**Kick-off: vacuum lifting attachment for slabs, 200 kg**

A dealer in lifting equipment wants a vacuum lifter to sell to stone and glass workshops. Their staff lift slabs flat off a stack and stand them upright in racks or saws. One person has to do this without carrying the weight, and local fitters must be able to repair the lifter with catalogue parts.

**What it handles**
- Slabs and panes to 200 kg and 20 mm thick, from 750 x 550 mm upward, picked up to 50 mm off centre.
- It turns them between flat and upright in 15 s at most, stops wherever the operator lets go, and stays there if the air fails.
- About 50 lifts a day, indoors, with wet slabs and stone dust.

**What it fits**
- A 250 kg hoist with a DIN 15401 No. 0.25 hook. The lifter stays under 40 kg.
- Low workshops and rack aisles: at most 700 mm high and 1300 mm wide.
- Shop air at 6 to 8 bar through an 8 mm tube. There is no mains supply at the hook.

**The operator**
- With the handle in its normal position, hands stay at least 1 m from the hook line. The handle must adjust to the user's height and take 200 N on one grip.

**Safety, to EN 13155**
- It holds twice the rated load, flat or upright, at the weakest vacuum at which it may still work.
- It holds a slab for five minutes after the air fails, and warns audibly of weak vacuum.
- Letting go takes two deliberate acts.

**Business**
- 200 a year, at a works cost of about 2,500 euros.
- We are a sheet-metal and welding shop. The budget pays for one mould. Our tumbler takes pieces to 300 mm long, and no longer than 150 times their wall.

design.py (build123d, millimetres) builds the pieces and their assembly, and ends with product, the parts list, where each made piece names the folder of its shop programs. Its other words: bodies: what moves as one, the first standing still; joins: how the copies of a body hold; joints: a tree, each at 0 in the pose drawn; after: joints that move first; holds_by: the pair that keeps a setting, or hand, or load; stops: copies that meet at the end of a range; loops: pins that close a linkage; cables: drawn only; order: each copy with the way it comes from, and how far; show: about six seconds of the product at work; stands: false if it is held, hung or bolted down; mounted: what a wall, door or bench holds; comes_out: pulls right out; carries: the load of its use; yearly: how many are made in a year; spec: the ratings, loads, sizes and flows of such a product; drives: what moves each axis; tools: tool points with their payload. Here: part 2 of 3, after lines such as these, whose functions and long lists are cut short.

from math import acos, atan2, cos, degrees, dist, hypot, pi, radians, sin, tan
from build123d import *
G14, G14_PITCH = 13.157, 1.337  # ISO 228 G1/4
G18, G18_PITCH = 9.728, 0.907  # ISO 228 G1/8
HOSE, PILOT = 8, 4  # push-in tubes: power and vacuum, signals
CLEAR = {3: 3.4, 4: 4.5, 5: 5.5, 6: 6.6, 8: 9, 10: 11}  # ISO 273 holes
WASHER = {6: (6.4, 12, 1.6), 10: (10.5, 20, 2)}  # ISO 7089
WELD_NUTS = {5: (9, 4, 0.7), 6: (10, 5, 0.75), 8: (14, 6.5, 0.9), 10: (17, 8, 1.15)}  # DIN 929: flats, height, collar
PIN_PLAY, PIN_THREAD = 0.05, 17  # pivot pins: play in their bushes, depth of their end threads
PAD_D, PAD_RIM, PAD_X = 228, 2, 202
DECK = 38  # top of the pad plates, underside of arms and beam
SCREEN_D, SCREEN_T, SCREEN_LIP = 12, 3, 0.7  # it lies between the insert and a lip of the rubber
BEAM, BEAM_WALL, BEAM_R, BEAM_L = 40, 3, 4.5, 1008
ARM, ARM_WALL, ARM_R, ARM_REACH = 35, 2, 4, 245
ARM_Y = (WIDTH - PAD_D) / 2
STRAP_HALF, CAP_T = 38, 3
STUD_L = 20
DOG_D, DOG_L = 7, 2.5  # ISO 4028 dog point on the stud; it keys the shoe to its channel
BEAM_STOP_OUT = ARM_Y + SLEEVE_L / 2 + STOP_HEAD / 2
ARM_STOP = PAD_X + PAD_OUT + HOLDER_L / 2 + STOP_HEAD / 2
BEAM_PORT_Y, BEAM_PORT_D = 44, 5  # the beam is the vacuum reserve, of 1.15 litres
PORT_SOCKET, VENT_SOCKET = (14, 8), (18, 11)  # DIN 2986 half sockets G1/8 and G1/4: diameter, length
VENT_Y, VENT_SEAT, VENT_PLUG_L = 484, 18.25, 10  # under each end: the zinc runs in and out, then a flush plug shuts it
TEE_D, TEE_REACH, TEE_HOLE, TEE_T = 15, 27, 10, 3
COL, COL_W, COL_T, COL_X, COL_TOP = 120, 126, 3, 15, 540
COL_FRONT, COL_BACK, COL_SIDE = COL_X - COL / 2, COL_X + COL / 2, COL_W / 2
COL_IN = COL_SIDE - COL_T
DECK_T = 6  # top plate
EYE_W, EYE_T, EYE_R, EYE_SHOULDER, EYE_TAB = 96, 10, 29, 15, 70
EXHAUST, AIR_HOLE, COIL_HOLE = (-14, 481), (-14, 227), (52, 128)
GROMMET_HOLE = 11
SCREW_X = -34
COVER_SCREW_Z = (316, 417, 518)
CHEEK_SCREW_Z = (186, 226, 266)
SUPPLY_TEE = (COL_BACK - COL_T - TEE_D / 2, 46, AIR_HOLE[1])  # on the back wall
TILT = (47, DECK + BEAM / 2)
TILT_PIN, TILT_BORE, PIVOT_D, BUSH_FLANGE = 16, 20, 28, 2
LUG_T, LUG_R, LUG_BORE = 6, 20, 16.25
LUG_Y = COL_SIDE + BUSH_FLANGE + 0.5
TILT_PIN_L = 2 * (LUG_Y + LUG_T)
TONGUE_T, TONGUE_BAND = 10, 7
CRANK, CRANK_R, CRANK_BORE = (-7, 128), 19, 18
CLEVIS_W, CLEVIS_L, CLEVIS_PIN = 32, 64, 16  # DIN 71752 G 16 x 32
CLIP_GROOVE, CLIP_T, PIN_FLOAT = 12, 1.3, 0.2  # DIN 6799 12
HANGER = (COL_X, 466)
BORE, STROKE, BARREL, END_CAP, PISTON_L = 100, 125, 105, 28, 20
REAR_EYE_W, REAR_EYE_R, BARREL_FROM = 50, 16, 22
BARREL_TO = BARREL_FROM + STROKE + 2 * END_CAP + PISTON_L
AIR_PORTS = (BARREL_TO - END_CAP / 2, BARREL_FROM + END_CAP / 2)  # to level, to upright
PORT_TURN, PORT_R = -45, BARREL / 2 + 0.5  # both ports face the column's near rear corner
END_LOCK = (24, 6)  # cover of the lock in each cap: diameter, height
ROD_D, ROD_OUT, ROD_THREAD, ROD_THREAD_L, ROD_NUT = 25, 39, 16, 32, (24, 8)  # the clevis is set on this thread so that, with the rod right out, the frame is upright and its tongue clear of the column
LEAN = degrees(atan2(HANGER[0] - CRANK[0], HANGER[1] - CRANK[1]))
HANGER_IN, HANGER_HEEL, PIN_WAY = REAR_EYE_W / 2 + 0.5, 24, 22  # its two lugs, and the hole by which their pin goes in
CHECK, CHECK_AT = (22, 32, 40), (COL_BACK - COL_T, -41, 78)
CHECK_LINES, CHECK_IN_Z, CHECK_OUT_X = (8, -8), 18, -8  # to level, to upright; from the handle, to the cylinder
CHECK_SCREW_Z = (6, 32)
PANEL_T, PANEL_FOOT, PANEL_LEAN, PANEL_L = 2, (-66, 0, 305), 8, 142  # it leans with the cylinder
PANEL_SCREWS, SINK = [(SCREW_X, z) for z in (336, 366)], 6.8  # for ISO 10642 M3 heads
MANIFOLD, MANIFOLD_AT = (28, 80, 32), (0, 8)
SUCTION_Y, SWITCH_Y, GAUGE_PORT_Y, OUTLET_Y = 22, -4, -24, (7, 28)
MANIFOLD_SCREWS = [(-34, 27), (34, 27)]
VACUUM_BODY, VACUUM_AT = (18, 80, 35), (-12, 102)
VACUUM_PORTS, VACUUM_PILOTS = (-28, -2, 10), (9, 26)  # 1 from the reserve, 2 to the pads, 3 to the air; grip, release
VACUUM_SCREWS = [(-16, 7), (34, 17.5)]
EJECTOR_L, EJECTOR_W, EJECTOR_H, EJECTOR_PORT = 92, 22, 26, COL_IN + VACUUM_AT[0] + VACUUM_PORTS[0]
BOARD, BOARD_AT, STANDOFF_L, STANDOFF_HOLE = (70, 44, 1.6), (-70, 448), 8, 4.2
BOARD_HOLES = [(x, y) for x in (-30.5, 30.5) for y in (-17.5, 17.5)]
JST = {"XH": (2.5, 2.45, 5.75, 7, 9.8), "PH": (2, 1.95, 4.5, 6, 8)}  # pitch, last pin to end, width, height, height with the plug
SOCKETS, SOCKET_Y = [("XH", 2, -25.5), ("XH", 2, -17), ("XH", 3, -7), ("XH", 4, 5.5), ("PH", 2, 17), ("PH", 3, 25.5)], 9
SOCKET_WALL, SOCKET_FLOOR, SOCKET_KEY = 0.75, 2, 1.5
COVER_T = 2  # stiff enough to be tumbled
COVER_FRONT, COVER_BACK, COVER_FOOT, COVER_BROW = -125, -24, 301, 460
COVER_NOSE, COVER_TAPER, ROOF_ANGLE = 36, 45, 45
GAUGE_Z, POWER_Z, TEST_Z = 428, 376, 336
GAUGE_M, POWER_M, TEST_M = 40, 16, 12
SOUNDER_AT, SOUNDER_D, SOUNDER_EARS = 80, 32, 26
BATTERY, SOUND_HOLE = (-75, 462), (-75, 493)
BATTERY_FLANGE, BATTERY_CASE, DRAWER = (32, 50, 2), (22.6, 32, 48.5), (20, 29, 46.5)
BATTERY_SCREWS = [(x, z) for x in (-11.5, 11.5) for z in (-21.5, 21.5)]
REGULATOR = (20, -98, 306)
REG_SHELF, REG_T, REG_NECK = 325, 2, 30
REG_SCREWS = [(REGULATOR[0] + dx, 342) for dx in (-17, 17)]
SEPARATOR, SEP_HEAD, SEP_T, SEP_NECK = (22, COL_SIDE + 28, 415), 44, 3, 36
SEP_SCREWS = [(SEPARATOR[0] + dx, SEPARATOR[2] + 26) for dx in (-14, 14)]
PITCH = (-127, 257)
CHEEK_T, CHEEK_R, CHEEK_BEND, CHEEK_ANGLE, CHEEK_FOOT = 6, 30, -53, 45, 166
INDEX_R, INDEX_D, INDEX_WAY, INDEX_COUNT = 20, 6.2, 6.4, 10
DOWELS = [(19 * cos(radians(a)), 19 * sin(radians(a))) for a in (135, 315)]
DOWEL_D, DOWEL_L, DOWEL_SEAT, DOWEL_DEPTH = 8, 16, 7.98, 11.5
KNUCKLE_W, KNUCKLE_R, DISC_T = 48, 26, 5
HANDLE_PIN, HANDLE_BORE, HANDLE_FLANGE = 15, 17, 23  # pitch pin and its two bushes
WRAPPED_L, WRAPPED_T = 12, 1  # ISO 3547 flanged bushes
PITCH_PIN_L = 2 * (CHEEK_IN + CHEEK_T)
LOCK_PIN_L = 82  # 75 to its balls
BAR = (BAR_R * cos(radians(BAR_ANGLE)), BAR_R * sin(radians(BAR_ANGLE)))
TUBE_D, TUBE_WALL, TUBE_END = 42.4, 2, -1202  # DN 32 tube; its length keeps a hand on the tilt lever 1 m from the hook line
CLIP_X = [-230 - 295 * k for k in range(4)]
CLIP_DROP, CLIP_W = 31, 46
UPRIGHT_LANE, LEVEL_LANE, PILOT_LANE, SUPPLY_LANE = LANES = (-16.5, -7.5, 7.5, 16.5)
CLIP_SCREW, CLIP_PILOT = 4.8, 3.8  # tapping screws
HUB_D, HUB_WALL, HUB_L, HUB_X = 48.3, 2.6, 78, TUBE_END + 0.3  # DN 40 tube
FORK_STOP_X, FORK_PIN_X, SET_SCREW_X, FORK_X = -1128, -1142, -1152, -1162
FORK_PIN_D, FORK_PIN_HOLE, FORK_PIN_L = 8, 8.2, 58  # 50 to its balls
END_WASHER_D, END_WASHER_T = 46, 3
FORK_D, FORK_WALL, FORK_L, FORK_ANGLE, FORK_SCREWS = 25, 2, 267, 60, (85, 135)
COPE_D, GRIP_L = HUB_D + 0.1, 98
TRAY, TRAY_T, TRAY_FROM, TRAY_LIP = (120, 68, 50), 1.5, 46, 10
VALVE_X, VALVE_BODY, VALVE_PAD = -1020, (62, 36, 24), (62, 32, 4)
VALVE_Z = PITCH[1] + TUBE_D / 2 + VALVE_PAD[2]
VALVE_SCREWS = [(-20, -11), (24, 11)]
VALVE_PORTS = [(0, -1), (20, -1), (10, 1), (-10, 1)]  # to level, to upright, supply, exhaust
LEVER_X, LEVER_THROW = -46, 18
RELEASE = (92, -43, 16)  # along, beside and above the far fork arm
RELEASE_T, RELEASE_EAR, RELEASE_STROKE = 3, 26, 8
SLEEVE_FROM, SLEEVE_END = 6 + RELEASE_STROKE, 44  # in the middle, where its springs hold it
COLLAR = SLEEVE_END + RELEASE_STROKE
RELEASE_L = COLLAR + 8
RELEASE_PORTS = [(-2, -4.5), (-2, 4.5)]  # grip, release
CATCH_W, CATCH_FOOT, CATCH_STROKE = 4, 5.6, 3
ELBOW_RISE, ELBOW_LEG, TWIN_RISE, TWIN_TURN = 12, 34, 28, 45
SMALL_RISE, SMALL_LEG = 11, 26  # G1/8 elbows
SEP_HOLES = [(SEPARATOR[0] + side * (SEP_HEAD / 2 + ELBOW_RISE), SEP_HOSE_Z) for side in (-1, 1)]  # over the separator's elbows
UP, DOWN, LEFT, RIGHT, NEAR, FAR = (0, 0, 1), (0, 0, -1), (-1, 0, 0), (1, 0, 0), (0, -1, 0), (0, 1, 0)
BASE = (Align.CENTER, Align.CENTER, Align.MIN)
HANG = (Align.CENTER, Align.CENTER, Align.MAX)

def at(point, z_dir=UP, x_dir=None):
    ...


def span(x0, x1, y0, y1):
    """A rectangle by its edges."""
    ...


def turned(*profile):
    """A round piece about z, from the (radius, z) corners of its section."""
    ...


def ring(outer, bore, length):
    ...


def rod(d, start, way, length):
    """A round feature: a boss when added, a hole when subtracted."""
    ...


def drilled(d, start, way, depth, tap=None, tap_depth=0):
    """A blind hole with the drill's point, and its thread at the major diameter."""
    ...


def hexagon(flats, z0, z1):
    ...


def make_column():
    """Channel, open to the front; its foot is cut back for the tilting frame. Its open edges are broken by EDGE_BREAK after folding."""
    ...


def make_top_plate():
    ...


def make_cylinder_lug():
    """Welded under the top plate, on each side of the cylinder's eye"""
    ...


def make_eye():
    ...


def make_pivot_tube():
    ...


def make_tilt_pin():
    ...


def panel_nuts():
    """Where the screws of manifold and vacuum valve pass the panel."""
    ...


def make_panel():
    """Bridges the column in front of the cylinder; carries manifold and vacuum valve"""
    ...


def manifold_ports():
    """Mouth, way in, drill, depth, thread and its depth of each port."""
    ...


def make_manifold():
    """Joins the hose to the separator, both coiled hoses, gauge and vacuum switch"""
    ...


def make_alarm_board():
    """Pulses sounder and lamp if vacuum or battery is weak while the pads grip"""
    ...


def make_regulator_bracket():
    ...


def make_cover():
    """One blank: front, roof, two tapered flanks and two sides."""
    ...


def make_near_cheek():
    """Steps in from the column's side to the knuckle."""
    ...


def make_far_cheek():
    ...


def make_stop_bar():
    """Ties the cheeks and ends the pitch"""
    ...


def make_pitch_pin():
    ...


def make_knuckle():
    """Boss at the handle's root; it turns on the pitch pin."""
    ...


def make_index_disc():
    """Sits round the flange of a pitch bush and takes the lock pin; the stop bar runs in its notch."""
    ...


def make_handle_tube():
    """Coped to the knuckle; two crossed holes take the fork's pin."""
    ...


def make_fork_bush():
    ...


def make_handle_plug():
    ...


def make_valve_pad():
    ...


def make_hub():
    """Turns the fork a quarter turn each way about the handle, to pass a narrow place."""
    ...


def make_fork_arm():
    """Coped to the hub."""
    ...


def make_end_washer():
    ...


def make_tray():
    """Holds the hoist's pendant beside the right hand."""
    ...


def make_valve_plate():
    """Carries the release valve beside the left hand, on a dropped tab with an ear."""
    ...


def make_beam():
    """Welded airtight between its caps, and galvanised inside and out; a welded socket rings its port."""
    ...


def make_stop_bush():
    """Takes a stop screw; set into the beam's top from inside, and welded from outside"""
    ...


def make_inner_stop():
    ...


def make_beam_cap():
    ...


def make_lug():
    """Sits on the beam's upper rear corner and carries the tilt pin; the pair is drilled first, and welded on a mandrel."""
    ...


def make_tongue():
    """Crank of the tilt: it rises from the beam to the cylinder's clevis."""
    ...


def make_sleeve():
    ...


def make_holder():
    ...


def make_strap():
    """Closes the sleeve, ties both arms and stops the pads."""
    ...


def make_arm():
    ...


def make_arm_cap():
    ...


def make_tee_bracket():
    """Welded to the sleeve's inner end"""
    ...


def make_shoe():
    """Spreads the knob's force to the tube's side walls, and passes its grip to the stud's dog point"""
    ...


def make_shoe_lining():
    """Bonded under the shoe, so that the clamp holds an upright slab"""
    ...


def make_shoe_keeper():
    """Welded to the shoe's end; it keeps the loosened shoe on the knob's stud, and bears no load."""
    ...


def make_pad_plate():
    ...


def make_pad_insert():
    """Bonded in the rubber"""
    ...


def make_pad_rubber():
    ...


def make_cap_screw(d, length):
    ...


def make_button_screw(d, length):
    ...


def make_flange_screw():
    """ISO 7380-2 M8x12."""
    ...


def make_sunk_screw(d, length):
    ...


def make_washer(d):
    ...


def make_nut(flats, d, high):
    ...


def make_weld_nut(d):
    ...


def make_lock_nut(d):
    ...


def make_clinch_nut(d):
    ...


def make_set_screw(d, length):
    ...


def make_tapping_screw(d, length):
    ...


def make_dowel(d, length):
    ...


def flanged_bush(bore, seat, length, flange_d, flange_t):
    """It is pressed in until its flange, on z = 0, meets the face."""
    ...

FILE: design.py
def make_tilt_bush():
    return flanged_bush(TILT_PIN, TILT_BORE, 20, 24, BUSH_FLANGE)


def make_crank_bush():
    return flanged_bush(CLEVIS_PIN, CRANK_BORE, WRAPPED_L, 24, WRAPPED_T)


def make_handle_bush():
    return flanged_bush(HANDLE_PIN, HANDLE_BORE, WRAPPED_L, HANDLE_FLANGE, WRAPPED_T)


def make_clevis_pin(grip):
    """Its head stands on z = 0; the groove for its clip begins where the grip ends."""
    r, neck, groove = (CLEVIS_PIN - PIN_PLAY) / 2, CLIP_GROOVE / 2, -grip - PIN_FLOAT
    collar = groove - CLIP_T - 0.05
    tip = collar - 2.5
    return turned((0, tip), (r - 1, tip), (r, tip + 1), (r, collar), (neck, collar), (neck, groove), (r, groove), (r, 0), (10, 0), (10, 2.5), (9.5, 3), (0, 3))


def make_e_clip():
    with BuildPart() as clip:
        with BuildSketch():
            Circle(11.5)
            Circle(CLIP_GROOVE / 2, mode=Mode.SUBTRACT)
            add(span(0, 12, -5.2, 5.2), mode=Mode.SUBTRACT)
        extrude(amount=CLIP_T)
    return clip.part


def make_lock_pin():
    """Ball-lock pin; the balls that keep it in are left off"""
    return turned((0, -LOCK_PIN_L), (2.2, -LOCK_PIN_L), (3, 1 - LOCK_PIN_L), (3, 0), (5, 0), (5, 8), (8, 11), (8, 19), (6.5, 21), (0, 21))


def make_fork_pin():
    """Ball-lock pin with a button head; the balls that keep it in are left off"""
    r = (FORK_PIN_D - PIN_PLAY) / 2
    return turned((0, -FORK_PIN_L), (r - 1, -FORK_PIN_L), (r, 1 - FORK_PIN_L), (r, 0), (5.5, 0), (5.5, 4), (8, 5.5), (8, 7.5), (7, 8.5), (3, 8.5), (3, 10.5), (0, 10.5))


def make_star_knob():
    """DIN 6336 style, 45 across, for an M10 stud."""
    with BuildPart() as knob:
        with BuildSketch(Plane.XY.offset(13)) as star:
            Circle(22.5)
            with PolarLocations(27.5, 7):
                Circle(8.5, mode=Mode.SUBTRACT)
            fillet(star.vertices(), 3)
        extrude(amount=14)
        add(turned((0, 13), (13, 13), (22, 17.5), (23, 19), (23, 22.5), (20.5, 25.8), (14, 27), (0, 27)), mode=Mode.INTERSECT)
        add(turned((0, 0), (10, 0), (11, 1), (11.5, 13), (0, 13)))
    return knob.part


def make_knob_stud():
    r, tip = DOG_D / 2, -STUD_L - DOG_L
    return turned((0, tip), (r - 0.3, tip), (r, tip + 0.3), (r, -STUD_L), (4.5, -STUD_L), (5, 0.5 - STUD_L), (5, 0), (0, 0))


def make_grip():
    r = 0.97 * FORK_D / 2  # stretched over the tube
    return turned((r, 0), (18, 0), (19, 1.5), (19, 4.5), (15.5, 8), (15.5, GRIP_L - 3), (13, GRIP_L), (0, GRIP_L), (0, GRIP_L - 3), (r, GRIP_L - 3))


def make_pad_screen():
    """Rim of the screen; its mesh is left off"""
    r = SCREEN_D / 2
    return turned((3, 0), (r, 0), (r, SCREEN_T - 1.5), (r - 0.9, SCREEN_T), (3, SCREEN_T))


def make_grommet():
    bore, groove = HOSE / 2 + 0.1, GROMMET_HOLE / 2
    return turned((bore, -COL_T - 1.5), (6.5, -COL_T - 1.5), (7, -COL_T), (groove, -COL_T), (groove, 0), (7, 0), (6.5, 1.5), (bore, 1.5))


def make_hose_clip():
    """Clip for four tubes, seated on the handle tube."""
    with BuildPart() as clip:
        with BuildSketch(Plane.YZ.offset(-8)):
            with Locations((0, -CLIP_DROP + 2)):
                Rectangle(CLIP_W, 22)
            Circle(TUBE_D / 2, mode=Mode.SUBTRACT)
            with Locations(*[(y, -CLIP_DROP) for y in LANES]):
                Circle(HOSE / 2 + 0.1, mode=Mode.SUBTRACT)
        extrude(amount=16)
        fillet(clip.faces().sort_by(Axis.Z)[0].edges(), 2.5)
        add(rod(CLEAR[5], (0, 0, 0), DOWN, 2 * CLIP_DROP), mode=Mode.SUBTRACT)
    return clip.part


# ---------------------------------------------------------------- bought air units

def make_cylinder():
    """Barrel, caps and rear eye; its origin lies on the eye's pin, and the rod leaves toward -z. The plungers of its end locks are left undrawn"""
    port, lock = (Vector(cos(radians(a)), sin(radians(a))) for a in (PORT_TURN, PORT_TURN + 90))
    with BuildPart() as cylinder:
        add(rod(BARREL, (0, 0, -BARREL_FROM), DOWN, BARREL_TO - BARREL_FROM))
        chamfer(cylinder.edges().filter_by(GeomType.CIRCLE), 1)
        with BuildSketch(Plane.XZ):
            add(span(-REAR_EYE_R, REAR_EYE_R, -BARREL_FROM, 0))
            Circle(REAR_EYE_R)
            Circle(CLEVIS_PIN / 2, mode=Mode.SUBTRACT)
        extrude(amount=REAR_EYE_W / 2, both=True)
        for z, way in zip(AIR_PORTS, (UP, DOWN)):
            mouth = port * PORT_R + (0, 0, -z)
            add([rod(16, mouth, -port, 10), rod(END_LOCK[0], (0, 0, -z), lock, BARREL / 2 + END_LOCK[1])])
            add([drilled(6, mouth, -port, 20, G18, 8), rod(5, mouth - port * 16, way, END_CAP / 2)], mode=Mode.SUBTRACT)
        add(rod(BORE, (0, 0, -BARREL_FROM - END_CAP), DOWN, STROKE + PISTON_L), mode=Mode.SUBTRACT)
        add(rod(ROD_D + 0.1, (0, 0, -BARREL_TO), UP, END_CAP), mode=Mode.SUBTRACT)
    return cylinder.part


def make_piston_rod():
    """Drawn in, in the cylinder's frame."""
    top, shoulder, r, thread_r = -BARREL_FROM - END_CAP, -BARREL_TO - ROD_OUT, BORE / 2 - 0.05, ROD_THREAD / 2
    tip = shoulder - ROD_THREAD_L
    return turned((0, tip), (thread_r - 1, tip), (thread_r, tip + 1), (thread_r, shoulder), (ROD_D / 2, shoulder), (ROD_D / 2, top - PISTON_L), (r, top - PISTON_L), (r, top), (0, top))


def make_clevis():
    """Its origin lies on the pin."""
    half = CLEVIS_W / 2
    with BuildPart() as clevis:
        with BuildSketch(Plane.XZ):
            Circle(CRANK_R)
            add(span(-half, half, 0, CLEVIS_W + 8))
            add(span(-half, half, -CRANK_R, CLEVIS_L), mode=Mode.INTERSECT)
            Circle(CLEVIS_PIN / 2, mode=Mode.SUBTRACT)
        extrude(amount=half, both=True)
        add(rod(26, (0, 0, CLEVIS_L), DOWN, CLEVIS_L - CLEVIS_W))
        Box(2 * CLEVIS_W, half, 2 * CLEVIS_W, mode=Mode.SUBTRACT)
        add(rod(ROD_THREAD, (0, 0, CLEVIS_L), DOWN, CLEVIS_L - CLEVIS_W), mode=Mode.SUBTRACT)
    return clevis.part


def make_elbow(tube=HOSE):
    """Banjo elbow: G1/4 stud down, push-in leg along x."""
    with BuildPart() as elbow:
        add(turned((0, -8), (G14 / 2, -8), (G14 / 2, 0), (8.5, 0), (8.5, 20), (7.5, 20), (7.5, 23), (6, 24), (0, 24)))
        add(rod(tube + 8, (0, 0, ELBOW_RISE), RIGHT, ELBOW_LEG - 3))
        add(rod(tube + 5, (0, 0, ELBOW_RISE), RIGHT, ELBOW_LEG))
        add(rod(7, (0, 0, -8), UP, ELBOW_RISE + 12), mode=Mode.SUBTRACT)
        add(rod(0.75 * tube, (0, 0, ELBOW_RISE), RIGHT, ELBOW_LEG), mode=Mode.SUBTRACT)
        add(rod(tube + 0.1, (ELBOW_LEG, 0, ELBOW_RISE), LEFT, 16), mode=Mode.SUBTRACT)
        add(hexagon(5, 20, 24), mode=Mode.SUBTRACT)
    return elbow.part


def make_twin_elbow():
    """Two banjo rings on one bolt; the upper one takes the thin tube"""
    with BuildPart() as elbow:
        add(make_elbow())
        with Locations(Location((0, 0, TWIN_RISE - ELBOW_RISE), (0, 0, TWIN_TURN))):
            add(make_elbow(PILOT))
        add(rod(17, (0, 0, 20), UP, 4))
        add(rod(7, (0, 0, -8), UP, TWIN_RISE + 12), mode=Mode.SUBTRACT)
        add(rod(6, (0, 0, ELBOW_RISE), RIGHT, ELBOW_LEG), mode=Mode.SUBTRACT)
    return elbow.part


def make_small_elbow():
    """The same in G1/8."""
    with BuildPart() as elbow:
        add(turned((0, -6), (G18 / 2, -6), (G18 / 2, 0), (7.2, 0), (7.2, 19), (6, 20), (0, 20)))
        add(rod(13.5, (0, 0, SMALL_RISE), RIGHT, SMALL_LEG))
        add(rod(5.5, (0, 0, -6), UP, SMALL_RISE + 9), mode=Mode.SUBTRACT)
        add(rod(5, (0, 0, SMALL_RISE), RIGHT, SMALL_LEG), mode=Mode.SUBTRACT)
        add(rod(HOSE + 0.1, (SMALL_LEG, 0, SMALL_RISE), LEFT, 15), mode=Mode.SUBTRACT)
    return elbow.part


def make_flow_knob():
    """Knob and needle of a flow control, whose body is that of an elbow."""
    with BuildPart() as knob:
        add(turned((0, 24), (3, 24), (3, 26), (8, 26), (8.5, 26.5), (8.5, 31), (7.5, 32), (0, 32)))
        add(rod(4.5, (0, 0, 24), DOWN, 4))
    return knob.part


def make_check_valve():
    """Shuts both of the cylinder's lines; pressure in either opens the other. Its poppets are left undrawn"""
    deep, wide, high = CHECK
    with BuildPart() as valve:
        Box(*CHECK, align=(Align.MAX, Align.CENTER, Align.MIN))
        chamfer(valve.edges().filter_by(Axis.X), 1)
        for y in CHECK_LINES:
            add(rod(4, (-deep, y, CHECK_SCREW_Z[0]), LEFT, 2))  # bleed button
            for mouth, way, depth in (((-deep, y, CHECK_IN_Z), RIGHT, deep + CHECK_OUT_X + 4), ((CHECK_OUT_X, y, high), DOWN, high - CHECK_IN_Z)):
                add([rod(6, mouth, way, depth), rod(HOSE + 0.1, mouth, way, 11)], mode=Mode.SUBTRACT)
        for z in CHECK_SCREW_Z:
            add(rod(CLEAR[4], (0, 0, z), LEFT, deep), mode=Mode.SUBTRACT)
    return valve.part


def make_exhaust_throttle():
    """Sintered silencer with a slotted needle; it brakes the tilt both ways"""
    with BuildPart() as throttle:
        add(rod(G14, (0, 0, 0), DOWN, 8))
        add(hexagon(15, 0, 4))
        add(turned((0, 4), (6.5, 4), (6, 13), (2.5, 13), (2.5, 18), (0, 18)))
        add(rod(8, (0, 0, -8), UP, 18), mode=Mode.SUBTRACT)
        with Locations((0, 0, 18)):
            Box(6, 0.8, 1.5, align=HANG, mode=Mode.SUBTRACT)
    return throttle.part


def make_connector(thread, flats, tube=HOSE):
    """Straight push-in connector."""
    with BuildPart() as connector:
        add(rod(thread, (0, 0, 0), DOWN, 7))
        add(hexagon(flats, 0, 13))
        add(rod(tube + 5, (0, 0, 13), UP, 3))
        add(rod(0.75 * tube, (0, 0, -7), UP, 23), mode=Mode.SUBTRACT)
        add(rod(tube + 0.1, (0, 0, 2), UP, 14), mode=Mode.SUBTRACT)
    return connector.part


def make_port_plug():
    with BuildPart() as plug:
        add(rod(G18, (0, 0, 0), DOWN, 6))
        add(hexagon(14, 0, 5))
    return plug.part


def make_vent_plug():
    """Its parallel thread lets it go in flush with the beam, where the strap slides over it"""
    with BuildPart() as plug:
        add(rod(G14, (0, 0, 0), DOWN, VENT_PLUG_L))
        add(hexagon(7, -5, 0), mode=Mode.SUBTRACT)
    return plug.part


def make_tee():
    with BuildPart() as tee:
        add([rod(TEE_D - 0.4, (-TEE_REACH, 0, 0), RIGHT, 2 * TEE_REACH), rod(TEE_D - 0.6, (0, 0, 0), FAR, TEE_REACH)])
        with BuildSketch(Plane.XY.offset(-TEE_D / 2)):
            add(span(-TEE_HOLE - 4, TEE_HOLE + 4, 1, TEE_HOLE + 4))
        extrude(amount=TEE_D)
        add([rod(6.2, (-TEE_REACH, 0, 0), RIGHT, 2 * TEE_REACH), rod(6, (0, 0, 0), FAR, TEE_REACH)], mode=Mode.SUBTRACT)
        for way in (LEFT, RIGHT, FAR):
            add(rod(HOSE + 0.1, Vector(way) * (TEE_REACH - 14), way, 14), mode=Mode.SUBTRACT)
        for x in (-TEE_HOLE, TEE_HOLE):
            add(rod(3.3, (x, TEE_HOLE, -TEE_D), UP, 2 * TEE_D), mode=Mode.SUBTRACT)
    return tee.part


def make_regulator():
    """Body with neck, adjusting cap and gauge case; its origin lies on the ports' axis."""
    shelf = REG_SHELF - REGULATOR[2]
    with BuildPart() as body:
        with BuildSketch(Plane.XY.offset(-18)):
            RectangleRounded(40, 40, 7)
        extrude(amount=18 + shelf)
        add(turned((0, -25), (18, -25), (18, -18), (0, -18)))
        add(turned((0, shelf), (REG_NECK / 2, shelf), (REG_NECK / 2, shelf + 12), (13.5, shelf + 12), (13, 54), (11.5, 56), (0, 56)))
        add(rod(31, (0, 0, -25), UP, 7), mode=Mode.SUBTRACT)
        add(rod(12, (0, -20, 0), NEAR, 12))
        add(rod(42, (3, -32, 0), NEAR, 22))
        add(rod(37, (3, -54, 0), FAR, 3), mode=Mode.SUBTRACT)
        add(rod(7, (-20, 0, 0), RIGHT, 40), mode=Mode.SUBTRACT)
        for x, way in ((-20, RIGHT), (20, LEFT)):
            add(rod(G14, (x, 0, 0), way, 10), mode=Mode.SUBTRACT)
    return body.part


def make_regulator_bowl():
    return turned((3, -80), (11, -80), (15, -76), (15.5, -25), (15.5, -18), (13.5, -18), (13, -73), (10, -75), (3, -75))


def make_regulator_drain():
    return turned((0, -97), (2, -97), (2.5, -89), (6, -85), (6, -83), (4.5, -83), (4.5, -80), (3, -80), (3, -75), (1.5, -74), (1.5, -58), (0, -58))


def make_dial(d):
    """Face of a gauge, with its ticks and hand."""
    with BuildPart() as dial:
        Cylinder(d / 2, 1.5, align=BASE)
        with BuildSketch(Plane.XY.offset(1.5)):
            with PolarLocations(d / 2 - 3.5, 11, -45, 297):
                Rectangle(4, 0.7)
        extrude(amount=-0.4, mode=Mode.SUBTRACT)
        with BuildSketch(Plane.XY.offset(1.5)):
            Polygon((-5, -3.4), (0.28 * d, 0.15 * d), (-5.8, -2), align=None)
            Circle(2)
        extrude(amount=0.8)
    return dial.part


def make_ejector():
    """Exhaust at z = 0, supply at the far end, a push-in vacuum port on each side; the way through its filter and non-return valve is left undrawn"""
    with BuildPart() as ejector:
        with BuildSketch():
            RectangleRounded(EJECTOR_W, EJECTOR_H, 3)
        extrude(amount=EJECTOR_L)
        add(rod(4, (0, 0, 0), UP, EJECTOR_L), mode=Mode.SUBTRACT)
        for side in SIDES:
            port, way = (side * EJECTOR_W / 2, 0, EJECTOR_PORT), (-side, 0, 0)
            add([rod(6, port, way, EJECTOR_W / 2), rod(HOSE + 0.1, port, way, 8.5)], mode=Mode.SUBTRACT)
        add([rod(16, (0, -EJECTOR_H / 2, EJECTOR_PORT), FAR, 5), rod(4, (0, 0, EJECTOR_PORT), NEAR, EJECTOR_H / 2)], mode=Mode.SUBTRACT)
        for z, way in ((0, UP), (EJECTOR_L, DOWN)):
            add(rod(G14, (0, 0, z), way, 11), mode=Mode.SUBTRACT)
    return ejector.part


def make_ejector_filter():
    """Clear cup of the suction filter, between the reserve and the non-return valve"""
    return turned((6, -5), (8, -5), (8, 0), (10, 0), (10, 20), (8, 22), (0, 22), (0, 20), (8, 20), (8, 3), (6, 2))


def make_vacuum_valve():
    """One pilot joins the pads to the reserve; the other vents them and closes its switch. Its detent keeps it where it was last sent"""
    (deep, long, high), (reserve, pads, vent) = VACUUM_BODY, VACUUM_PORTS
    with BuildPart() as valve:
        Box(*VACUUM_BODY, align=BASE)
        chamfer(valve.edges().filter_by(Axis.Y), 1)
        with Locations(VALVE_SWITCH):
            add(terminals(0))
        add(rod(7, (0, reserve - 5, high / 2), FAR, pads - reserve + 10), mode=Mode.SUBTRACT)
        for y in (reserve, pads):
            add([rod(6, (0, y, high), DOWN, high / 2), rod(HOSE + 0.1, (0, y, high), DOWN, 13)], mode=Mode.SUBTRACT)
        add(rod(10, (0, vent, 0), UP, 1), mode=Mode.SUBTRACT)  # sintered vent
        for z in VACUUM_PILOTS:
            add(rod(PILOT + 0.1, (0, long / 2, z), NEAR, 12), mode=Mode.SUBTRACT)
        for y, z in VACUUM_SCREWS:
            add(rod(CLEAR[4], (-deep / 2, y, z), RIGHT, deep), mode=Mode.SUBTRACT)
    return valve.part


def make_silencer():
    with BuildPart() as silencer:
        add(turned((4, -12), (G14 / 2, -12), (G14 / 2, 0), (9, 0), (9, 3), (14, 3), (14, 7), (12.5, 8.5), (8, 8.5), (8, 28), (7, 29), (4, 29)))
        add(hexagon(17, 8.5, 16))
        add(rod(8, (0, 0, 0), UP, 29), mode=Mode.SUBTRACT)
    return silencer.part


def make_separator():
    """Head with its bracket and filter element; its origin lies on the ports' axis"""
    half, wall, top = SEP_HEAD / 2, COL_SIDE - SEPARATOR[1], SEP_SCREWS[0][1] - SEPARATOR[2]
    with BuildPart() as head:
        with BuildSketch(Plane.YZ):
            add([span(wall, half, -20, 14), span(wall, wall + SEP_T, 14, top + 8)])
        extrude(amount=half, both=True)
        fillet(head.edges().filter_by(Axis.Z).group_by(Axis.Y)[-1], 8)
        add(rod(SEP_NECK, (0, 0, -20), UP, 8), mode=Mode.SUBTRACT)
        add(turned((0, -50), (11, -50), (11, -26), (6, -24), (6, -12), (0, -12)))
        add([rod(7, (-half, 0, 0), RIGHT, half - 6), rod(6, (-9.5, 0, 0), DOWN, 12), rod(7, (half, 0, 0), LEFT, half + 3), rod(6, (0, 0, 0), DOWN, 50)], mode=Mode.SUBTRACT)
        for side in SIDES:
            add(rod(G14, (side * half, 0, 0), (-side, 0, 0), 10), mode=Mode.SUBTRACT)
        for x, _ in SEP_SCREWS:
            add(rod(CLEAR[5], (x - SEPARATOR[0], wall, top), FAR, SEP_T), mode=Mode.SUBTRACT)
    return head.part


def make_separator_bowl():
    """Holds 40 ml of water under the element"""
    r = SEP_NECK / 2
    return turned((4, -98), (15, -98), (20, -93), (20, -20), (r, -20), (r, -12), (r - 2, -12), (r - 2, -22), (17.5, -25), (17.5, -91), (14, -93), (4, -93))


def make_separator_drain():
    """Drain cock, which turns only while pressed in; its spring is left undrawn. It also frees a landed slab when there is no air"""
    return turned((0, -116), (3, -116), (3, -110), (7, -109), (7, -102), (6, -101), (6, -98), (4, -98), (4, -93), (0, -93))


def make_vacuum_switch():
    with BuildPart() as switch:
        add(rod(G18, (0, 0, 0), DOWN, 7))
        add(hexagon(19, 0, 8))
        add(rod(22, (0, 0, 8), UP, 20))
        add(terminals(28))
        add(rod(3, (0, 0, -7), UP, 12), mode=Mode.SUBTRACT)
    return switch.part


def terminals(z, way=1):
    """Two blade terminals that stand on z."""
    with BuildPart() as blades:
        with Locations((-3, 0, z + 3 * way), (3, 0, z + 3 * way)):
            Box(0.8, 2.8, 6)
    return blades.part


def make_vacuum_gauge():
    """Panel gauge with a push-in elbow behind it."""
    with BuildPart() as gauge:
        add(turned((0, -24), (GAUGE_M / 2, -24), (GAUGE_M / 2, 0), (22.5, 0), (22.5, 7.5), (21, 9), (19, 9), (19, 6), (0, 6)))
        add(rod(14, (0, 0, -24), DOWN, 22))
        add(rod(PILOT + 5, (0, 0, -34), RIGHT, 18))
        add(rod(PILOT + 0.1, (6, 0, -34), RIGHT, 12), mode=Mode.SUBTRACT)
    return gauge.part


def make_lever_valve():
    length, width, high = VALVE_BODY
    with BuildPart() as valve:
        Box(length, width, high, align=BASE)
        chamfer(valve.edges().filter_by(Axis.X), 1.5)
        add(rod(8, (-15, 0, high / 2), RIGHT, 43), mode=Mode.SUBTRACT)
        for x, side in VALVE_PORTS:
            add(drilled(7, (x, side * width / 2, high / 2), (0, -side, 0), width / 2, G14, 10), mode=Mode.SUBTRACT)
        for x, y in VALVE_SCREWS:
            add(rod(4.3, (x, y, 0), UP, high), mode=Mode.SUBTRACT)
    return valve.part


def make_lever_valve_head():
    length, _, high = VALVE_BODY
    with BuildPart() as head:
        with BuildSketch():
            add(span(LEVER_X - 14, -length / 2, -16, 16))
        extrude(amount=high)
        fillet(head.edges().filter_by(Axis.Z), 4)
        add(turned((0, high), (13.5, high), (13.5, high + 3), (12, high + 4), (0, high + 4)).moved(Location((LEVER_X, 0, 0))))
        with Locations((LEVER_X, 0, high)):
            Sphere(11.05, mode=Mode.SUBTRACT)
    return head.part


def make_lever_valve_cap():
    length, width, high = VALVE_BODY
    with BuildPart() as cap:
        with BuildSketch(Plane.YZ.offset(length / 2)):
            with Locations((0, high / 2)):
                RectangleRounded(width - 2, high - 1, 3)
        extrude(amount=16)
        chamfer(cap.faces().sort_by(Axis.X)[-1].edges(), 1.5)
    return cap.part


def make_lever():
    with BuildPart() as lever:
        Sphere(11)
        add(turned((0, 8), (7, 8), (9.5, 10.5), (9.5, 12), (7, 14), (8, 16), (8, 17.5), (5.5, 19.5), (6.2, 21.5), (6.2, 23), (4.5, 25), (4.5, 28),
                   (7, 40), (10.5, 52), (11, 66), (10, 69), (7, 70.5), (0, 70.5)))
    return lever.part


def make_release_valve():
    """Spindle of the hand slide valve; its stud points to -z, and its other end takes both pilot tubes."""
    bed, half = CATCH_FOOT - CATCH_STROKE, CATCH_W / 2 + 0.05
    with BuildPart() as valve:
        add(turned((2, -11), (G14 / 2, -11), (G14 / 2, 0), (8, 0), (8, COLLAR), (10, COLLAR), (10, RELEASE_L), (0, RELEASE_L), (0, SLEEVE_END - 10), (2, SLEEVE_END - 10)))
        add(make_nut(19, 7, SLEEVE_FROM - RELEASE_STROKE))
        for x, y in RELEASE_PORTS:
            add(rod(PILOT + 0.1, (x, y, RELEASE_L), DOWN, 12), mode=Mode.SUBTRACT)
        with BuildSketch(Plane.XY.offset(SLEEVE_END + 0.1)):
            add([span(bed, CATCH_FOOT + 1, -half - 0.5, half + 0.5), span(bed, 11, -half, half)])
        extrude(amount=RELEASE_L - SLEEVE_END - 1, mode=Mode.SUBTRACT)
    return valve.part


def make_release_catch():
    """A sprung key in the spindle; the sleeve slides over its nose only while its button is pressed"""
    nose, end, half = SLEEVE_END + 0.2, RELEASE_L - 1, CATCH_W / 2
    with BuildPart() as catch:
        with BuildSketch(Plane.XY.offset(nose)):
            add([span(CATCH_FOOT, CATCH_FOOT + 1, -half - 0.5, half + 0.5), span(CATCH_FOOT, CATCH_FOOT + 5, -half, half)])
        extrude(amount=end - nose)
        with Locations(at((CATCH_FOOT + 5, 0, COLLAR + 4), RIGHT)):
            add(turned((0, 0), (half - 0.2, 0), (half - 0.2, 2.6), (3.5, 2.6), (3.5, 4.5), (3, 5), (0, 5)))
    return catch.part


def make_release_sleeve():
    """Pushed toward the hub it grips, pulled over the catch it releases; let go, it springs back."""
    a, b = SLEEVE_FROM, SLEEVE_END
    return turned((8.05, a), (12, a), (13, a + 1), (13, a + 7), (11.5, a + 9), (11.5, b - 9), (13, b - 7), (13, b - 1), (12, b), (8.05, b))


# ---------------------------------------------------------------- bought electric parts

def make_lamp_holder():
    with BuildPart() as holder:
        add(turned((0, -22), (POWER_M / 2, -22), (POWER_M / 2, 0), (11, 0), (11, 5), (10, 7), (0, 7)))
        add(terminals(-22, -1))
    return holder.part


def make_power_lamp():
    """The lit cap of the panel lamp."""
    return turned((0, 7), (7.5, 7), (7.5, 8.5), (7, 9), (0, 9))


def make_test_button():
    with BuildPart() as button:
        add(turned((0, -16), (TEST_M / 2, -16), (TEST_M / 2, 0), (8.5, 0), (8.5, 4), (7, 6), (3, 6), (2.5, 12), (0, 12)))
        add(terminals(-16, -1))
    return button.part


def make_sounder():
    with BuildPart() as sounder:
        with BuildSketch():
            SlotOverall(2 * SOUNDER_EARS + 10, 12)
            Circle(SOUNDER_D / 2 + 2)
            with Locations((-SOUNDER_EARS, 0), (SOUNDER_EARS, 0)):
                Circle(1.5, mode=Mode.SUBTRACT)
        extrude(amount=-5)
        add(rod(SOUNDER_D, (0, 0, -12), UP, 15))
        add(terminals(-12, -1))
    return sounder.part


def make_sounder_lamp():
    with BuildPart() as lamp:
        with BuildSketch(Plane.XZ):
            with BuildLine():
                Polyline((0, 9.5), (0, 3), (5, 3), (5, 4.5))
                RadiusArc((5, 4.5), (0, 9.5), -5)
            make_face()
        revolve(axis=Axis.Z)
    return lamp.part


def make_battery_holder():
    """Its flange lies on the outside of the cover."""
    with BuildPart() as holder:
        with BuildSketch():
            RectangleRounded(*BATTERY_FLANGE[:2], 2)
            with Locations(*BATTERY_SCREWS):
                Circle(CLEAR[3] / 2, mode=Mode.SUBTRACT)
        extrude(amount=BATTERY_FLANGE[2])
        Box(*BATTERY_CASE, align=HANG)
        Box(DRAWER[0] + 0.4, DRAWER[1] + 0.4, 2 * DRAWER[2], mode=Mode.SUBTRACT)
        add(terminals(-BATTERY_CASE[2], -1))
    return holder.part


def make_battery():
    with BuildPart() as battery:
        Box(17.5, 26.5, 45.5, align=HANG)
        fillet(battery.edges().filter_by(Axis.Z), 2)
        for y, d in ((-6.35, 6), (6.35, 8.5)):
            add(rod(d, (0, y, -45.5), DOWN, 3))
    return battery.part


def make_battery_drawer():
    """Brings the 6LR61 block out with it; fingertips get behind the rim of its front."""
    (wide, high, deep), face = DRAWER, BATTERY_FLANGE[2]
    with BuildPart() as drawer:
        with BuildSketch(Plane.XY.offset(face + 1.5)):
            RectangleRounded(wide + 6, high + 6, 2)
        extrude(amount=2)
        with Locations((0, 0, face + 1.5)):
            Box(wide, high, deep + face + 1.5, align=HANG)
        with BuildSketch(Plane.XY.offset(face)):
            add(span(-8.95, 8.95, -13.25, high))
        extrude(amount=-45.7, mode=Mode.SUBTRACT)
        with BuildSketch(Plane.XY.offset(-deep)):
            add(span(-5, 5, -11.5, high))  # the terminals pass to their contacts
        extrude(amount=5, mode=Mode.SUBTRACT)
        add(rod(22, (-wide, high / 2, -deep / 2), RIGHT, 2 * wide), mode=Mode.SUBTRACT)  # for the fingers
    return drawer.part


def pin_x(k, pin):
    """Where a pin of socket k lies, from the socket's middle."""
    series, poles, _ = SOCKETS[k]
    return JST[series][0] * (pin - (poles + 1) / 2)


def socket_room(k):
    """Length and width inside socket k."""
    _, end, wide, _, _ = JST[SOCKETS[k][0]]
    return 2 * (end - pin_x(k, 1) - SOCKET_WALL), wide - 2 * SOCKET_WALL


def make_socket(k):
    (long, wide), high = socket_room(k), JST[SOCKETS[k][0]][3]
    with BuildPart() as socket:
        Box(long + 2 * SOCKET_WALL, wide + 2 * SOCKET_WALL, high, align=BASE)
        with BuildSketch(Plane.XY.offset(SOCKET_FLOOR)):
            Rectangle(long, wide)
            with Locations((0, wide / 2)):
                Rectangle(SOCKET_KEY, 3 * SOCKET_WALL)
        extrude(amount=high, mode=Mode.SUBTRACT)
    return socket.part


def make_plug(k):
    (long, wide), high = socket_room(k), JST[SOCKETS[k][0]][4]
    with BuildPart() as plug:
        with BuildSketch(Plane.XY.offset(SOCKET_FLOOR)):
            Rectangle(long + 0.03, wide)
            with Locations((0, wide / 2)):
                Rectangle(SOCKET_KEY - 0.1, 2 * SOCKET_WALL - 0.1)
        extrude(amount=high - SOCKET_FLOOR)
    return plug.part


# ---------------------------------------------------------------- places

SIDES = (-1, 1)  # near, far
ARMS = [Location((0, side * ARM_Y, 0), (0, 0, turn)) for side, turn in zip(SIDES, (0, 180))]  # y points inboard
HALVES = [arm * Rot(0, 0, turn) for arm in ARMS for turn in (180, 0)]  # x points outboard along an arm
PADS = [half * Location((PAD_X, 0, 0), (0, 0, 180)) for half in HALVES]  # x points inboard
CLAMPS = [*(arm * Location((0, 0, DECK + BEAM), (0, 0, 90)) for arm in ARMS), *(pad * Pos(0, 0, DECK + ARM) for pad in PADS)]
END_STOPS = [*(half * Pos(ARM_STOP, 0, DECK + ARM) for half in HALVES), *(Pos(0, side * BEAM_STOP_OUT, DECK + BEAM) for side in SIDES)]
FRAME = Pos(0, 0, TILT[1])
BEAM_PORT = FRAME * Pos(0, BEAM_PORT_Y, BEAM / 2)
BEAM_ELBOW = BEAM_PORT * Pos(0, 0, PORT_SOCKET[1])
VENTS = [FRAME * at((0, side * VENT_Y, -BEAM / 2), DOWN) for side in SIDES]
CYLINDER = Location((HANGER[0], 0, HANGER[1]), (0, LEAN, 0))
CLEVIS = CYLINDER * Pos(0, 0, -dist(HANGER, CRANK))
CYLINDER_ELBOWS = [CYLINDER * Rot(0, 0, PORT_TURN) * at((PORT_R, 0, -z), RIGHT, DOWN) for z in AIR_PORTS]
CHECK_VALVE = Pos(*CHECK_AT)
PINNED = [(CRANK, CLEVIS_W / 2), (HANGER, HANGER_IN + LUG_T)]  # each pin of the cylinder, and half its grip
EJECTOR = at((EXHAUST[0], -COL_IN, EXHAUST[1]), FAR, RIGHT)
SPLIT = at(SUPPLY_TEE, LEFT, DOWN)
PANEL = Location(PANEL_FOOT, (0, PANEL_LEAN, 0))
BLOCK = PANEL * Pos(-MANIFOLD[0] / 2, *MANIFOLD_AT)

VACUUM_VALVE = PANEL * Pos(-VACUUM_BODY[0] / 2, *VACUUM_AT)
VALVE_SWITCH = at((0, 20, VACUUM_BODY[2]), UP, FAR)  # on the vacuum valve
CARD = at((BOARD_AT[0], COL_SIDE - STANDOFF_L + BOARD[2], BOARD_AT[1]), NEAR, UP)
ROOF = at((COVER_FRONT + SOUNDER_AT * cos(radians(ROOF_ANGLE)), 0, COVER_BROW + SOUNDER_AT * sin(radians(ROOF_ANGLE))), (-1, 0, 1), NEAR)
CELL = at((BATTERY[0], -COL_SIDE - COVER_T, BATTERY[1]), NEAR, RIGHT)
GAUGE, POWER, TEST = (at((COVER_FRONT, 0, z), LEFT, NEAR) for z in (GAUGE_Z, POWER_Z, TEST_Z))
FORKS = [Location((FORK_X, 0, PITCH[1]), (0, 0, side * (180 - FORK_ANGLE))) for side in SIDES]
VALVE = Pos(VALVE_X, 0, VALVE_Z)
SLIDE_VALVE = FORKS[1] * at(RELEASE, RIGHT, UP)
ADAPTER_L = 22
LEVER_PORTS = [VALVE * at((x, side * VALVE_BODY[1] / 2, VALVE_BODY[2] / 2), (0, side, 0), DOWN) for x, side in VALVE_PORTS]
ELBOWS = [at((REGULATOR[0] + 20, *REGULATOR[1:]), RIGHT, UP),  # shop air in
          at((REGULATOR[0] - 20, *REGULATOR[1:]), LEFT, DOWN),  # regulator out
          EJECTOR * Pos(0, 0, EJECTOR_L),  # ejector in
          *(Pos(*SEPARATOR) * at((side * SEP_HEAD / 2, 0, 0), (side, 0, 0), UP) for side in SIDES)]  # separator in and out
THROTTLES = LEVER_PORTS[:2]
TWIN = LEVER_PORTS[2] * Location((0, 0, TWIN_RISE - ELBOW_RISE), (0, 0, TWIN_TURN))
PILOT_ELBOW = SLIDE_VALVE * at((0, 0, -RELEASE_T - ADAPTER_L), DOWN, (-1, 2, 0))
OUTLETS = [BLOCK * at((0, y, 0), DOWN, FAR) * Rot(0, 0, 30) for y in OUTLET_Y]
SUCTION, SWITCH, GAUGE_PORT = (BLOCK * Pos(0, y, MANIFOLD[2]) for y in (SUCTION_Y, SWITCH_Y, GAUGE_PORT_Y))
PLUGS = [CARD * Pos(x, SOCKET_Y, BOARD[2]) for _, _, x in SOCKETS]


def across(x, z, y, sides=SIDES):
    """Places on both sides of the middle plane, facing outward."""
    return [at((x, side * y, z), (0, side, 0), RIGHT) for side in sides]


def point(place, x=0, y=0, z=0):
    return (place * Pos(x, y, z)).position


def toward(place, way=UP):
    return point(place, *way) - place.position


if __name__ == "__main__":
    elbow, shoe, lining, keeper, knob, stud = make_elbow(), make_shoe(), make_shoe_lining(), make_shoe_keeper(), make_star_knob(), make_knob_stud()
    washer6, washer10, lock_nut5, small_elbow, flow_knob = make_washer(6), make_washer(10), make_lock_nut(5), make_small_elbow(), make_flow_knob()
    cap_m3x18, cap_m6x10, cap_m6x14 = make_cap_screw(3, 18), make_cap_screw(6, 10), make_cap_screw(6, 14)
    cap_m4x25, cap_m4x28, cap_m4x35 = (make_cap_screw(4, length) for length in (25, 28, 35))
    button_m3, button_m5x10, button_m5x35 = make_button_screw(3, 6), make_button_screw(5, 10), make_button_screw(5, 35)
    button_m6, button_m8, button_m10 = make_button_screw(6, 12), make_button_screw(8, 16), make_button_screw(10, 16)
    sunk_m3, flange_screw, clip_screw, e_clip = make_sunk_screw(3, 8), make_flange_screw(), make_tapping_screw(CLIP_SCREW, 25), make_e_clip()
    weld_nut5, weld_nut6, weld_nut8, weld_nut10 = (make_weld_nut(d) for d in WELD_NUTS)
    clinch_nut3, clinch_nut4, vent_socket, vent_plug = make_clinch_nut(3), make_clinch_nut(4), ring(VENT_SOCKET[0], G14, VENT_SOCKET[1]), make_vent_plug()
    cylinder_lug, stop_bush, inner_stop, fork_bush = make_cylinder_lug(), make_stop_bush(), make_inner_stop(), make_fork_bush()
    lug, beam_cap, sleeve, strap, arm, arm_cap, tee_bracket, tee = make_lug(), make_beam_cap(), make_sleeve(), make_strap(), make_arm(), make_arm_cap(), make_tee_bracket(), make_tee()
    pad_plate, holder, pad_insert, pad_rubber, screen = make_pad_plate(), make_holder(), make_pad_insert(), make_pad_rubber(), make_pad_screen()
    small_connector, connector, grommet = make_connector(G18, 14), make_connector(G14, 17), make_grommet()
    index_disc, dowel, handle_bush, tilt_bush = make_index_disc(), make_dowel(DOWEL_D, DOWEL_L), make_handle_bush(), make_tilt_bush()
    fork_arm, grip, hose_clip, standoff, socket, plug = make_fork_arm(), make_grip(), make_hose_clip(), ring(STANDOFF_HOLE, 3, STANDOFF_L), make_socket(0), make_plug(0)
    assembly = Compound(children=[
        Location() * make_column(),  # Column-1
        Pos(0, 0, COL_TOP - DECK_T) * make_top_plate(),  # Top plate-1
        at((COL_X, EYE_T / 2, COL_TOP), NEAR, RIGHT) * make_eye(),  # Eye-1
        *[at((HANGER[0], y, HANGER[1]), NEAR, RIGHT) * cylinder_lug for y in (-HANGER_IN - LUG_T, HANGER_IN)],  # Cylinder lug
        at((TILT[0], -COL_SIDE, TILT[1]), FAR) * make_pivot_tube(),  # Pivot tube-1
        *[place * tilt_bush for place in across(*TILT, COL_SIDE)],  # Tilt bush
        *[place * grommet for place in across(*COIL_HOLE, COL_SIDE) + across(*AIR_HOLE, COL_SIDE, [-1]) + [at((x, COL_SIDE, z), FAR) for x, z in SEP_HOLES]],  # Grommet
        CYLINDER * make_cylinder(),  # Cylinder-1
        CYLINDER * make_piston_rod(),  # Piston rod-1
        CLEVIS * Pos(0, 0, CLEVIS_L) * make_nut(ROD_NUT[0], ROD_THREAD, ROD_NUT[1]),  # Rod nut-1
        CLEVIS * make_clevis(),  # Clevis-1
        *[place * small_elbow for place in CYLINDER_ELBOWS],  # Cylinder elbow
        at((CRANK[0], PINNED[0][1], CRANK[1]), FAR) * make_clevis_pin(2 * PINNED[0][1]),  # Clevis pin-1
        at((HANGER[0], PINNED[1][1], HANGER[1]), FAR) * make_clevis_pin(2 * PINNED[1][1]),  # Cylinder pin-1
        *[at((x, -half - PIN_FLOAT, z), NEAR, RIGHT) * e_clip for (x, z), half in PINNED],  # Pin clip
        CHECK_VALVE * make_check_valve(),  # Check valve-1
        *[CHECK_VALVE * at((-CHECK[0], 0, z), LEFT) * cap_m4x25 for z in CHECK_SCREW_Z],  # Check valve screw
        SPLIT * tee,  # Supply tee-1
        *[SPLIT * Pos(side * TEE_HOLE, TEE_HOLE, TEE_D / 2) * cap_m3x18 for side in SIDES],  # Supply screw
        PANEL * make_panel(),  # Panel-1
        *[place * sunk_m3 for x, z in PANEL_SCREWS for place in across(x, z, COL_SIDE)],  # Panel screw
        *[place * Rot(180, 0, 0) * clinch_nut3 for x, z in PANEL_SCREWS for place in across(x, z, COL_IN - PANEL_T)],  # Panel nut
        *[PANEL * at((PANEL_T, y, z), RIGHT) * clinch_nut4 for y, z in panel_nuts()],  # Clinch nut
        BLOCK * make_manifold(),  # Manifold-1
        *[BLOCK * at((-MANIFOLD[0] / 2, y, z), LEFT) * cap_m4x35 for y, z in MANIFOLD_SCREWS],  # Manifold screw
        BLOCK * at(manifold_ports()[0][0], NEAR) * make_port_plug(),  # Port plug-1
        SUCTION * connector,  # Suction connector-1
        SWITCH * make_vacuum_switch(),  # Vacuum switch-1
        *[place * connector for place in OUTLETS],  # Outlet connector
        GAUGE_PORT * make_connector(G18, 13, PILOT),  # Gauge connector-1
        VACUUM_VALVE * make_vacuum_valve(),  # Vacuum valve-1
        *[VACUUM_VALVE * at((-VACUUM_BODY[0] / 2, y, z), LEFT) * cap_m4x25 for y, z in VACUUM_SCREWS],  # Vacuum valve screw
        *[CARD * Pos(x, y, BOARD[2] - STANDOFF_L) * standoff for x, y in BOARD_HOLES],  # Standoff
        CARD * make_alarm_board(),  # Alarm board-1
        *[CARD * at((x, y, BOARD[2] - STANDOFF_L - COVER_T), DOWN) * button_m3 for x, y in BOARD_HOLES],  # Board screw
        *[place * socket for place in PLUGS[:2]],  # Socket
        *[place * plug for place in PLUGS[:2]],  # Plug
        PLUGS[2] * make_socket(2),  # Button socket-1
        PLUGS[2] * make_plug(2),  # Button plug-1
        PLUGS[3] * make_socket(3),  # Lamp socket-1
        PLUGS[3] * make_plug(3),  # Lamp plug-1
        PLUGS[4] * make_socket(4),  # Battery socket-1
        PLUGS[4] * make_plug(4),  # Battery plug-1
        PLUGS[5] * make_socket(5),  # Sounder socket-1
        PLUGS[5] * make_plug(5),  # Sounder plug-1
        EJECTOR * make_ejector(),  # Ejector-1
        EJECTOR * at((0, -EJECTOR_H / 2, EJECTOR_PORT), NEAR) * make_ejector_filter(),  # Ejector filter-1
        at((EXHAUST[0], -COL_SIDE, EXHAUST[1]), NEAR) * make_silencer(),  # Silencer-1
        Pos(*REGULATOR[:2], REG_SHELF) * make_regulator_bracket(),  # Regulator bracket-1
        *[at((x, -COL_SIDE - REG_T, z), NEAR) * button_m5x10 for x, z in REG_SCREWS],  # Bracket screw
        *[at((x, -COL_IN, z), FAR) * weld_nut5 for x, z in REG_SCREWS],  # Bracket nut
        Pos(*REGULATOR) * make_regulator(),  # Regulator-1
        Pos(*REGULATOR) * make_regulator_bowl(),  # Regulator bowl-1
        Pos(*REGULATOR) * make_regulator_drain(),  # Regulator drain-1
        Pos(*REGULATOR) * at((3, -51, 0), NEAR, RIGHT) * make_dial(37),  # Regulator dial-1
        Pos(*REGULATOR[:2], REG_SHELF + REG_T) * ring(38, REG_NECK, 9),  # Regulator nut-1
        Pos(*SEPARATOR) * make_separator(),  # Separator-1
        Pos(*SEPARATOR) * make_separator_bowl(),  # Separator bowl-1
        Pos(*SEPARATOR) * make_separator_drain(),  # Separator drain-1
        *[at((x, COL_SIDE + SEP_T, z), FAR) * button_m5x10 for x, z in SEP_SCREWS],  # Separator screw
        *[at((x, COL_IN, z), NEAR) * weld_nut5 for x, z in SEP_SCREWS],  # Separator nut
        *[place * elbow for place in ELBOWS],  # Elbow
        Location() * make_cover(),  # Cover-1
        *[place * washer6 for z in COVER_SCREW_Z for place in across(SCREW_X, z, COL_SIDE + COVER_T)],  # Cover washer
        *[place * button_m6 for z in COVER_SCREW_Z for place in across(SCREW_X, z, COL_SIDE + COVER_T + WASHER[6][2])],  # Cover screw
        *[place * Rot(180, 0, 0) * weld_nut6 for z in COVER_SCREW_Z for place in across(SCREW_X, z, COL_IN)],  # Cover nut
        GAUGE * make_vacuum_gauge(),  # Vacuum gauge-1
        GAUGE * Pos(0, 0, 6) * make_dial(38),  # Vacuum dial-1
        GAUGE * Pos(0, 0, -COVER_T - 5) * ring(48, GAUGE_M, 5),  # Gauge nut-1
        POWER * make_lamp_holder(),  # Lamp holder-1
        POWER * make_power_lamp(),  # Power lamp-1
        POWER * Pos(0, 0, -COVER_T - 3) * make_nut(19, POWER_M, 3),  # Lamp nut-1
        TEST * make_test_button(),  # Test button-1
        TEST * Pos(0, 0, -COVER_T - 3) * make_nut(14, TEST_M, 3),  # Button nut-1
        ROOF * Pos(0, 0, -COVER_T) * make_sounder(),  # Sounder-1
        ROOF * Pos(0, 0, -COVER_T) * make_sounder_lamp(),  # Sounder lamp-1
        *[ROOF * Pos(side * SOUNDER_EARS, 0, 0) * button_m3 for side in SIDES],  # Sounder screw
        CELL * make_battery_holder(),  # Battery holder-1
        CELL * make_battery_drawer(),  # Battery drawer-1
        CELL * Pos(0, 0, BATTERY_FLANGE[2]) * make_battery(),  # Battery-1
        *[CELL * Pos(x, y, BATTERY_FLANGE[2]) * button_m3 for x, y in BATTERY_SCREWS],  # Holder screw
        *[CELL * at((x, y, -COVER_T), DOWN) * clinch_nut3 for x, y in BATTERY_SCREWS],  # Holder nut
        Location() * make_near_cheek(),  # Near cheek-1
        Location() * make_far_cheek(),  # Far cheek-1
        at((PITCH[0] + BAR[0], -PITCH_PIN_L / 2, PITCH[1] + BAR[1]), FAR) * make_stop_bar(),  # Stop bar-1
        *[place * button_m8 for z in CHEEK_SCREW_Z for place in across(SCREW_X, z, COL_SIDE + CHEEK_T)],  # Cheek screw
        *[place * Rot(180, 0, 0) * weld_nut8 for z in CHEEK_SCREW_Z for place in across(SCREW_X, z, COL_IN)],  # Cheek nut
        at((PITCH[0], -PITCH_PIN_L / 2, PITCH[1]), FAR) * make_pitch_pin(),  # Pitch pin-1
        *[place * flange_screw for place in across(*PITCH, PITCH_PIN_L / 2)],  # Pitch screw
        at((PITCH[0], -PITCH_PIN_L / 2, PITCH[1] + INDEX_R), NEAR) * make_lock_pin(),  # Lock pin-1
        Pos(PITCH[0], 0, PITCH[1]) * make_knuckle(),  # Knuckle-1
        *[place * handle_bush for place in across(*PITCH, KNUCKLE_W / 2)],  # Pitch bush
        *[place * dowel for x, z in DOWELS for place in across(PITCH[0] + x, PITCH[1] + z, KNUCKLE_W / 2 - DOWEL_DEPTH)],  # Dowel
        *[at((PITCH[0], y, PITCH[1]), NEAR, RIGHT) * index_disc for y in (-KNUCKLE_W / 2, KNUCKLE_W / 2 + DISC_T)],  # Index disc
        Pos(TUBE_END, 0, PITCH[1]) * make_handle_tube(),  # Handle tube-1
        at((TUBE_END, 0, PITCH[1]), RIGHT) * make_handle_plug(),  # Handle plug-1
        at((FORK_STOP_X, 0, PITCH[1] - TUBE_D / 2), DOWN) * make_cap_screw(4, 6),  # Fork stop-1
        VALVE * Pos(0, 0, -VALVE_PAD[2]) * make_valve_pad(),  # Valve pad-1
        *[Pos(x, 0, PITCH[1]) * hose_clip for x in CLIP_X],  # Hose clip
        *[at((x, 0, PITCH[1] - CLIP_DROP - 9), DOWN) * clip_screw for x in CLIP_X],  # Clip screw
        VALVE * make_lever_valve(),  # Lever valve-1
        VALVE * make_lever_valve_head(),  # Lever valve head-1
        VALVE * make_lever_valve_cap(),  # Lever valve cap-1
        VALVE * Pos(LEVER_X, 0, VALVE_BODY[2]) * make_lever(),  # Lever-1
        *[VALVE * Pos(x, y, VALVE_BODY[2]) * cap_m4x28 for x, y in VALVE_SCREWS],  # Valve screw
        LEVER_PORTS[2] * make_twin_elbow(),  # Twin elbow-1
        LEVER_PORTS[3] * make_exhaust_throttle(),  # Exhaust throttle-1
        *[place * elbow for place in THROTTLES],  # Flow control
        *[place * flow_knob for place in THROTTLES],  # Flow knob
        Pos(HUB_X, 0, PITCH[1]) * make_hub(),  # Hub-1
        FORKS[0] * fork_arm,  # Fork arm-1
        FORKS[1] * Rot(180, 0, 0) * fork_arm,  # Fork arm-2
        *[fork * Pos(x, 0, -FORK_D / 2) * fork_bush for fork in FORKS for x in FORK_SCREWS],  # Fork bush
        *[fork * at((FORK_L + 3 - GRIP_L, 0, 0), RIGHT) * grip for fork in FORKS],  # Grip
        at((TUBE_END, 0, PITCH[1]), LEFT) * make_end_washer(),  # End washer-1
        at((TUBE_END - END_WASHER_T, 0, PITCH[1]), LEFT) * button_m8,  # End screw-1
        at((FORK_PIN_X, -HUB_D / 2, PITCH[1]), NEAR) * make_fork_pin(),  # Fork pin-1
        at((SET_SCREW_X, 0, PITCH[1] - HUB_D / 2), DOWN) * weld_nut6,  # Hub nut-1
        at((SET_SCREW_X, 0, PITCH[1] - TUBE_D / 2 - 10), DOWN) * make_set_screw(6, 10),  # Hub screw-1
        FORKS[0] * Pos(0, 0, FORK_D / 2) * make_tray(),  # Tray-1
        FORKS[1] * Pos(0, 0, FORK_D / 2) * make_valve_plate(),  # Valve plate-1
        *[fork * Pos(x, 0, FORK_D / 2 + t) * button_m5x35 for fork, t in zip(FORKS, (TRAY_T, RELEASE_T)) for x in FORK_SCREWS],  # Fork screw
        *[fork * at((x, 0, -FORK_D / 2), DOWN) * lock_nut5 for fork in FORKS for x in FORK_SCREWS],  # Fork nut
        SLIDE_VALVE * make_release_valve(),  # Release valve-1
        SLIDE_VALVE * make_release_sleeve(),  # Release sleeve-1
        SLIDE_VALVE * make_release_catch(),  # Release catch-1
        PILOT_ELBOW * make_elbow(PILOT),  # Pilot elbow-1
        SLIDE_VALVE * Pos(0, 0, -RELEASE_T - ADAPTER_L) * make_nut(17, G14, ADAPTER_L),  # Adapter-1
        FRAME * make_beam(),  # Beam-1
        BEAM_PORT * ring(PORT_SOCKET[0], G18, PORT_SOCKET[1]),  # Port socket-1
        BEAM_ELBOW * small_elbow,  # Beam elbow-1
        *[place * Pos(0, 0, -VENT_SOCKET[1]) * vent_socket for place in VENTS],  # Vent socket
        *[place * vent_plug for place in VENTS],  # Vent plug
        *[place * beam_cap for place in across(0, TILT[1], BEAM_L / 2 - CAP_T)],  # Beam cap
        *[at((0, y, TILT[1]), NEAR, RIGHT) * lug for y in (-LUG_Y, LUG_Y + LUG_T)],  # Lug
        at((0, 0, TILT[1]), NEAR, RIGHT) * make_tongue(),  # Tongue-1
        at((CRANK[0], -TONGUE_T / 2, CRANK[1]), NEAR) * make_crank_bush(),  # Crank bush-1
        at((TILT[0], -TILT_PIN_L / 2, TILT[1]), FAR) * make_tilt_pin(),  # Tilt pin-1
